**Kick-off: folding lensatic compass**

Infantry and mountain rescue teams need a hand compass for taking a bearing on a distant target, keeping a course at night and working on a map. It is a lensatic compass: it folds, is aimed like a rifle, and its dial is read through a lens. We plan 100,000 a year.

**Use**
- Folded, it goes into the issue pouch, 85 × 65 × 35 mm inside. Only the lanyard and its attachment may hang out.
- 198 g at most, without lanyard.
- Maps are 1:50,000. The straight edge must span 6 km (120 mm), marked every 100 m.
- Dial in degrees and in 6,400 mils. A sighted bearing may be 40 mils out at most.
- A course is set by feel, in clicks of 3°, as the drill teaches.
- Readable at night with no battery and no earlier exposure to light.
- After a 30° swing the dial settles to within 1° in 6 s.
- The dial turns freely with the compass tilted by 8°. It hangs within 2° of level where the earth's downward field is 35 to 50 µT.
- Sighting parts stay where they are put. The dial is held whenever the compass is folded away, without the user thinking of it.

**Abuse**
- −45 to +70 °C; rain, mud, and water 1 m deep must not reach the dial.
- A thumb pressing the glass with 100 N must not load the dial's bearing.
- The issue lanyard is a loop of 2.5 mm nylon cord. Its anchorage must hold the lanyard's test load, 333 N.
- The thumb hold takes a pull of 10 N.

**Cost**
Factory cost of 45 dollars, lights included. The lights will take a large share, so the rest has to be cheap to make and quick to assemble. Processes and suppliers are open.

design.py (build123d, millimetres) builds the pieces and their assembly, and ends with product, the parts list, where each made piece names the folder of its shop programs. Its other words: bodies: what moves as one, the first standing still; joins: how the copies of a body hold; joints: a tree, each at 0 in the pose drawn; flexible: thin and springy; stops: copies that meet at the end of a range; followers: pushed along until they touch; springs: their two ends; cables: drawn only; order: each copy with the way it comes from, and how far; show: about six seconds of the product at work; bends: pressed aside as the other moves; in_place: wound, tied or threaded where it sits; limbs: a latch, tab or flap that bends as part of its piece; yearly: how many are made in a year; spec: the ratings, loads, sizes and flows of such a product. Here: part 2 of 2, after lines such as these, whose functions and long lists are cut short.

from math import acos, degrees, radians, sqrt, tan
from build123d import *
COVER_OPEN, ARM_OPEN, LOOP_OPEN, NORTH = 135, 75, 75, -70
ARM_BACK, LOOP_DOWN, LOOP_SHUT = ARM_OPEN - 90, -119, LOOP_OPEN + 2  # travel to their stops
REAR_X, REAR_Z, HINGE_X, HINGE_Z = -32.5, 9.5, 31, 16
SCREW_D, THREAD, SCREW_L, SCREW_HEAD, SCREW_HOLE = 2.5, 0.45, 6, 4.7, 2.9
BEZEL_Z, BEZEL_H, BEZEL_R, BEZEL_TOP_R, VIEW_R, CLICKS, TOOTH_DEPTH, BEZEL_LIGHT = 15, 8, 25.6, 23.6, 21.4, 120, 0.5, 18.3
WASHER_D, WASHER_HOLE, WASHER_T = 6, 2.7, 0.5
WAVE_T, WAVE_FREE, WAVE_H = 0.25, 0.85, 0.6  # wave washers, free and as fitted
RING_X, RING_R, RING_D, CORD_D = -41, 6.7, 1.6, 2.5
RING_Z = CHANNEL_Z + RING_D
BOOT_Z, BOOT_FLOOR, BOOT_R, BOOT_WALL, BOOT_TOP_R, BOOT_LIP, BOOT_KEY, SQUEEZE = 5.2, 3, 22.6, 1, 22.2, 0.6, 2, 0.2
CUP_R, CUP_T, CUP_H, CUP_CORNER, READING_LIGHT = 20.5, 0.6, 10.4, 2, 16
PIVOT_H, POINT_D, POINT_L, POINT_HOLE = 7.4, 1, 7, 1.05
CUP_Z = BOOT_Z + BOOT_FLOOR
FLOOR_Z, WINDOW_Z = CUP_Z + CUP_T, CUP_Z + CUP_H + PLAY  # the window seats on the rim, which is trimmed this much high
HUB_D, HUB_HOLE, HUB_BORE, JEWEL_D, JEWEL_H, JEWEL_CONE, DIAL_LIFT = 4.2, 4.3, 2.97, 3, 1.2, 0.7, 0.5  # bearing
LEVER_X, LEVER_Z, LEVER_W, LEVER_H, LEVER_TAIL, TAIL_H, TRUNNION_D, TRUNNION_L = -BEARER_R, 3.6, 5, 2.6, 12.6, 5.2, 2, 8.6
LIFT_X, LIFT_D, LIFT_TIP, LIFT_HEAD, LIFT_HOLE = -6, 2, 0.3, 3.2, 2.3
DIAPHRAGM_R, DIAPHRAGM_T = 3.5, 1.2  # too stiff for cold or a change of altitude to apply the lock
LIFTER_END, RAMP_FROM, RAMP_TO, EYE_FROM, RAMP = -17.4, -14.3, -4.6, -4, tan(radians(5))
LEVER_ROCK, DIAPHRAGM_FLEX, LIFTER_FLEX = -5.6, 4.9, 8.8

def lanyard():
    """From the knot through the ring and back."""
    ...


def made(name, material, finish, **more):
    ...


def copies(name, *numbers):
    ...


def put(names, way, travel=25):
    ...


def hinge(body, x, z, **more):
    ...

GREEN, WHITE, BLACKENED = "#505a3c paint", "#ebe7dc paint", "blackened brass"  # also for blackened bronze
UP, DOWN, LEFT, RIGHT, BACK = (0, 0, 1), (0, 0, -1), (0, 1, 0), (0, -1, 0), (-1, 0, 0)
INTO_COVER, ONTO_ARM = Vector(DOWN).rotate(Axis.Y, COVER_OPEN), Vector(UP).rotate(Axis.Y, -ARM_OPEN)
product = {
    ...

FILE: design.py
    "pieces": {
        **made("Base", "aluminium A380", GREEN),
        **made("Cover", "aluminium A380", GREEN),
        **made("Bottom plate", "aluminium A380", GREEN),
        **made("Bezel", "aluminium A380", "black paint"),  # black PTFE coat, on which it runs
        **made("Crystal", "PC", "clear"),
        **made("Snap ring", "phosphor bronze", "tin", flexible=True),
        **made("Detent spring", "phosphor bronze", BLACKENED, flexible=True),
        **made("Hinge pin", "brass C260", GREEN, set=True),
        **made("Rear pin", "brass C260", BLACKENED, set=True),
        **made("Sighting wire", "phosphor bronze", BLACKENED),
        **made("Lens arm", "brass C260", BLACKENED),
        **made("Lens", "acrylic", "clear"),
        **made("Thumb loop", "brass C260", BLACKENED),
        **made("Damping cup", "copper", WHITE),
        **made("Boot", "silicone", "#ebe7dc rubber"),
        **made("Window", "PC", "clear"),
        **made("Pivot", "brass C260", "brass", set=True),
        **made("Hub", "aluminium 6061-T4", "aluminium", set=True),
        **made("Dial", "acrylic", "acrylic"),
        **made("Lock lever", "PA6-GF30", "#6b7063 plastic"),
        **made("Lift pin", "brass C260", "brass"),
        **made("Dial lifter", "phosphor bronze", WHITE, flexible=True),
        "Magnet": {"bought": "FeCrCo compass needle magnet 38 x 5 x 0.8, Br 1.25 T, Hc 48 kA/m, magnetised lengthwise", "material": "FeCrCo magnet steel", "finish": "steel", "grams": 1.2},
        "Lanyard ring": {"bought": "split ring 15 x 1.6, non-magnetic spring wire, rated 600 N", "material": "stainless steel 316", "finish": "blackened steel", "grams": 1.3},
        "Pivot point": {"bought": "non-magnetic tungsten carbide instrument pivot 1 x 7", "material": "tungsten carbide", "finish": "steel"},
        "Jewel": {"bought": "sapphire vee jewel 3 x 1.2", "material": "sapphire", "finish": "clear", "grams": 0.03},
        "Light vial": {"bought": "self-luminous tritium vial 5 x 1.2 x 0.6", "material": "glass", "finish": "#dfe6c4 plastic", "grams": 0.01},
        "Resin bead": {"bought": "clear epoxy potting resin", "material": "resin", "finish": "clear", "grams": 0.05},
        "Screw": {"bought": "ISO 7046 cross-recessed countersunk screw M2.5x6 with locking patch", "material": "brass", "finish": BLACKENED, "grams": 0.3,
                  "threads": [{"male": True, "d": SCREW_D, "pitch": THREAD, "from": [0, 0, -1.5], "to": [0, 0, -SCREW_L]}]},
        "Wave washer": {"bought": f"wave spring washer {WASHER_HOLE} x {WASHER_D} x {WAVE_T}, free height {WAVE_FREE}, 25 N at {WAVE_H}",
                        "material": "beryllium copper", "finish": BLACKENED, "flexible": True},
        "Washer": {"bought": "ISO7089 M2.5", "material": "brass", "finish": BLACKENED},
        "Rivet": {"bought": "RIVET 1.2x0.72", "material": "copper", "finish": WHITE},
    },
    "bodies": {
        "base": ["Base-1"],
        "cover": ["Cover-1", "Sighting wire-1", *copies("Resin bead", 1, 2), *copies("Light vial", 4, 5)],
        "arm": ["Lens arm-1", "Lens-1"],
        "loop": ["Thumb loop-1"],
        "bezel": ["Bezel-1", "Crystal-1", "Light vial-6"],
        "dial": ["Hub-1", "Jewel-1", "Dial-1", "Magnet-1", *copies("Light vial", 1, 2, 3)],
        "lever": ["Lock lever-1"],
    },
    "joins": [
        ["Hinge pin-1", "Base-1", "stake"], ["Rear pin-1", "Washer-1", "stake"],  # hollow tails, rolled over
        ["Boot-1", "Window-1", "snap"],  # a rubber lip that is pulled over the rim
        ["Crystal-1", "Bezel-1", "glue"],  # elastic cement on the bare seat
        ["Dial-1", "Magnet-1", "glue"],  # a drop beside the hub takes up the play of the ribs
        ["Lens-1", "Lens arm-1", "glue"], ["Pivot-1", "Damping cup-1", "stake"],
        ["Pivot point-1", "Pivot-1", "glue"], ["Jewel-1", "Hub-1", "press"], ["Hub-1", "Magnet-1", "stake"],
        *[[resin, other, "glue"] for resin in copies("Resin bead", 1, 2) for other in ("Cover-1", "Sighting wire-1")],
        *[[f"Light vial-{n}", f"{seat}-1", "glue"] for n, seat in enumerate(["Dial", "Dial", "Dial", "Cover", "Cover", "Crystal", "Damping cup"], 1)],
    ],
    "joints": [
        # Cover, arm and loop each turn alone; only the ends of their ranges need the others moved first
        hinge("cover", HINGE_X, HINGE_Z, range=[-COVER_OPEN, 180 - COVER_OPEN], after={"arm": ARM_OPEN}, holds_by=["Wave washer-1", "Cover-1"]),
        hinge("arm", REAR_X, REAR_Z, range=[ARM_BACK, ARM_OPEN], after={"loop": ARM_BACK}, holds_by=["Wave washer-3", "Lens arm-1"]),
        hinge("loop", REAR_X, REAR_Z, range=[LOOP_DOWN, LOOP_SHUT], after={"arm": ARM_OPEN, "cover": -COVER_OPEN}, lifted=True, holds_by=["Wave washer-5", "Thumb loop-1"]),
        hinge("bezel", 0, BEZEL_Z, axis=UP, holds_by=["Detent spring-1", "Bezel-1"]),
        hinge("lever", LEVER_X, LEVER_Z, range=[LEVER_ROCK, 0]),
        # The dial also rocks 11 degrees each way on its point, and no guide but the lifter carries it up
        {"name": "dial", "type": "turn-slide", "on": "base", "moves": "dial", "at": [0, 0, FLOOR_Z + PIVOT_H], "axis": UP, "range": [0, DIAL_LIFT]},
    ],
    "limbs": [
        {"name": "diaphragm", "of": "Boot-1", "box": [[LIFT_X - 2.2, -2.6, -4], [LIFT_X + 2.2, 2.6, 4]], "at": [-CUP_R, 0, CUP_Z],
         "axis": RIGHT, "range": [0, DIAPHRAGM_FLEX], "with": ["Lift pin-1"]},
        {"name": "lifter", "of": "Dial lifter-1", "box": [[RAMP_FROM, -5, -1], [5, 5, 6]], "at": [RAMP_FROM, 0, FLOOR_Z], "axis": RIGHT, "range": [0, LIFTER_FLEX]},
    ],
    "followers": [
        {"joint": "lever", "between": ["Lock lever-1", "Lens arm-1"], "toward": 1},
        {"joint": "diaphragm", "between": ["diaphragm", "Lock lever-1"], "toward": -1},
        {"joint": "lifter", "between": ["lifter", "Lift pin-1"], "toward": -1},
        {"joint": "dial.slide", "between": ["Hub-1", "lifter"], "toward": -1},
    ],
    "stops": [
        {"joint": "cover", "at": 180 - COVER_OPEN, "between": ["Cover-1", "Base-1"]},
        {"joint": "cover", "at": -COVER_OPEN, "between": ["Cover-1", "Bezel-1"]},
        {"joint": "arm", "at": ARM_OPEN, "between": ["Lens arm-1", "Bezel-1"]},
        {"joint": "arm", "at": ARM_BACK, "between": ["Lens arm-1", "Base-1"]},
        {"joint": "loop", "at": LOOP_SHUT, "between": ["Thumb loop-1", "Cover-1"]},
        {"joint": "loop", "at": LOOP_DOWN, "between": ["Thumb loop-1", "Base-1"]},
        {"joint": "lever", "at": 0, "between": ["Lock lever-1", "Bottom plate-1"]},
        {"joint": "dial.slide", "at": 0, "between": ["Jewel-1", "Pivot point-1"]},
        {"joint": "dial.slide", "at": DIAL_LIFT, "between": ["Hub-1", "Window-1"]},
    ],
    "bends": [["Detent spring-1", "Bezel-1"], ["Dial lifter-1", "Hub-1"]],
    # The boot's diaphragm returns the lever; the preloaded lifter helps it
    "springs": [{"copy": "Boot-1", "from": ["base", [LIFT_X, -DIAPHRAGM_R, BOOT_Z + DIAPHRAGM_T]], "to": ["lever", [LIFT_X, 0, BOOT_Z]]}],
    "cables": [{"d": CORD_D, "finish": "#1d2016 fabric", "through": lanyard()}],  # a loop of 1.5 m, hitched to the ring

    "order": [
        {"put": ["Base-1"]},
        {"put": ["Snap ring-1"], "in_place": "opened"},
        {"group": "bezel", "steps": [{"put": ["Bezel-1"]}, put("Crystal-1", UP), put("Light vial-6", DOWN)]},
        put("@bezel", UP),
        put("Lanyard ring-1", UP),
        {"group": "sight", "steps": [{"put": ["Lens arm-1"]}, put("Lens-1", ONTO_ARM)]},
        put("@sight", UP),
        put(copies("Wave washer", 3, 4, 5, 6), UP),
        put("Thumb loop-1", BACK),
        put("Washer-1", RIGHT),
        put("Rear pin-1", LEFT, 50),
        put("Detent spring-1", UP),
        {"group": "cover", "steps": [{"put": ["Cover-1"]}, put(copies("Light vial", 4, 5), INTO_COVER), put("Sighting wire-1", INTO_COVER),
                                     {"put": copies("Resin bead", 1, 2), "in_place": "poured"}]},
        put("@cover", UP),
        put(copies("Wave washer", 1, 2), UP),
        put("Hinge pin-1", LEFT, 50),
        {"group": "dial", "steps": [{"put": ["Hub-1"]}, put("Jewel-1", DOWN), put("Dial-1", DOWN), put("Magnet-1", DOWN), put(copies("Light vial", 1, 2, 3), UP)]},
        {"group": "capsule", "steps": [{"put": ["Damping cup-1"]}, put("Pivot-1", UP), put("Dial lifter-1", UP), put(copies("Rivet", 1, 2), UP), put("Pivot point-1", UP),
                                       put("Light vial-7", UP), put("@dial", UP), put("Window-1", UP), put("Lift pin-1", DOWN), put("Boot-1", DOWN)]},
        put("@capsule", DOWN),
        put("Lock lever-1", DOWN),
        put("Bottom plate-1", DOWN),
        put(copies("Screw", 1, 2, 3, 4), DOWN),
    ],
    "spec": {
        "grams": 198,  # an upper limit
        "work": [{"drive": "arm", "by": "finger", "out": "dial.slide", "travel": DIAL_LIFT}],
        "loads": [{"on": "Lanyard ring-1", "newtons": 333, "way": BACK, "at": [RING_X - RING_R, 0, RING_Z]}],
    },
    "show": [
        {"move": {"cover": 90 - COVER_OPEN, "arm": ARM_OPEN - 60, "dial.turn": 60}, "seconds": 1},
        {"move": {"dial.turn": -15}, "seconds": 0.6},
        {"move": {"dial.turn": 0, "bezel": NORTH + 1}, "seconds": 1},
        {"move": {"arm": ARM_OPEN}, "seconds": 0.7},
        {"move": {"cover": -COVER_OPEN}, "seconds": 0.7},
        {"move": {"loop": LOOP_SHUT}, "seconds": 0.6},
        {"move": {"loop": 0}, "seconds": 0.5},
        {"move": {"cover": 0}, "seconds": 0.7},
        {"move": {"arm": 0}, "seconds": 0.5},
    ],
}
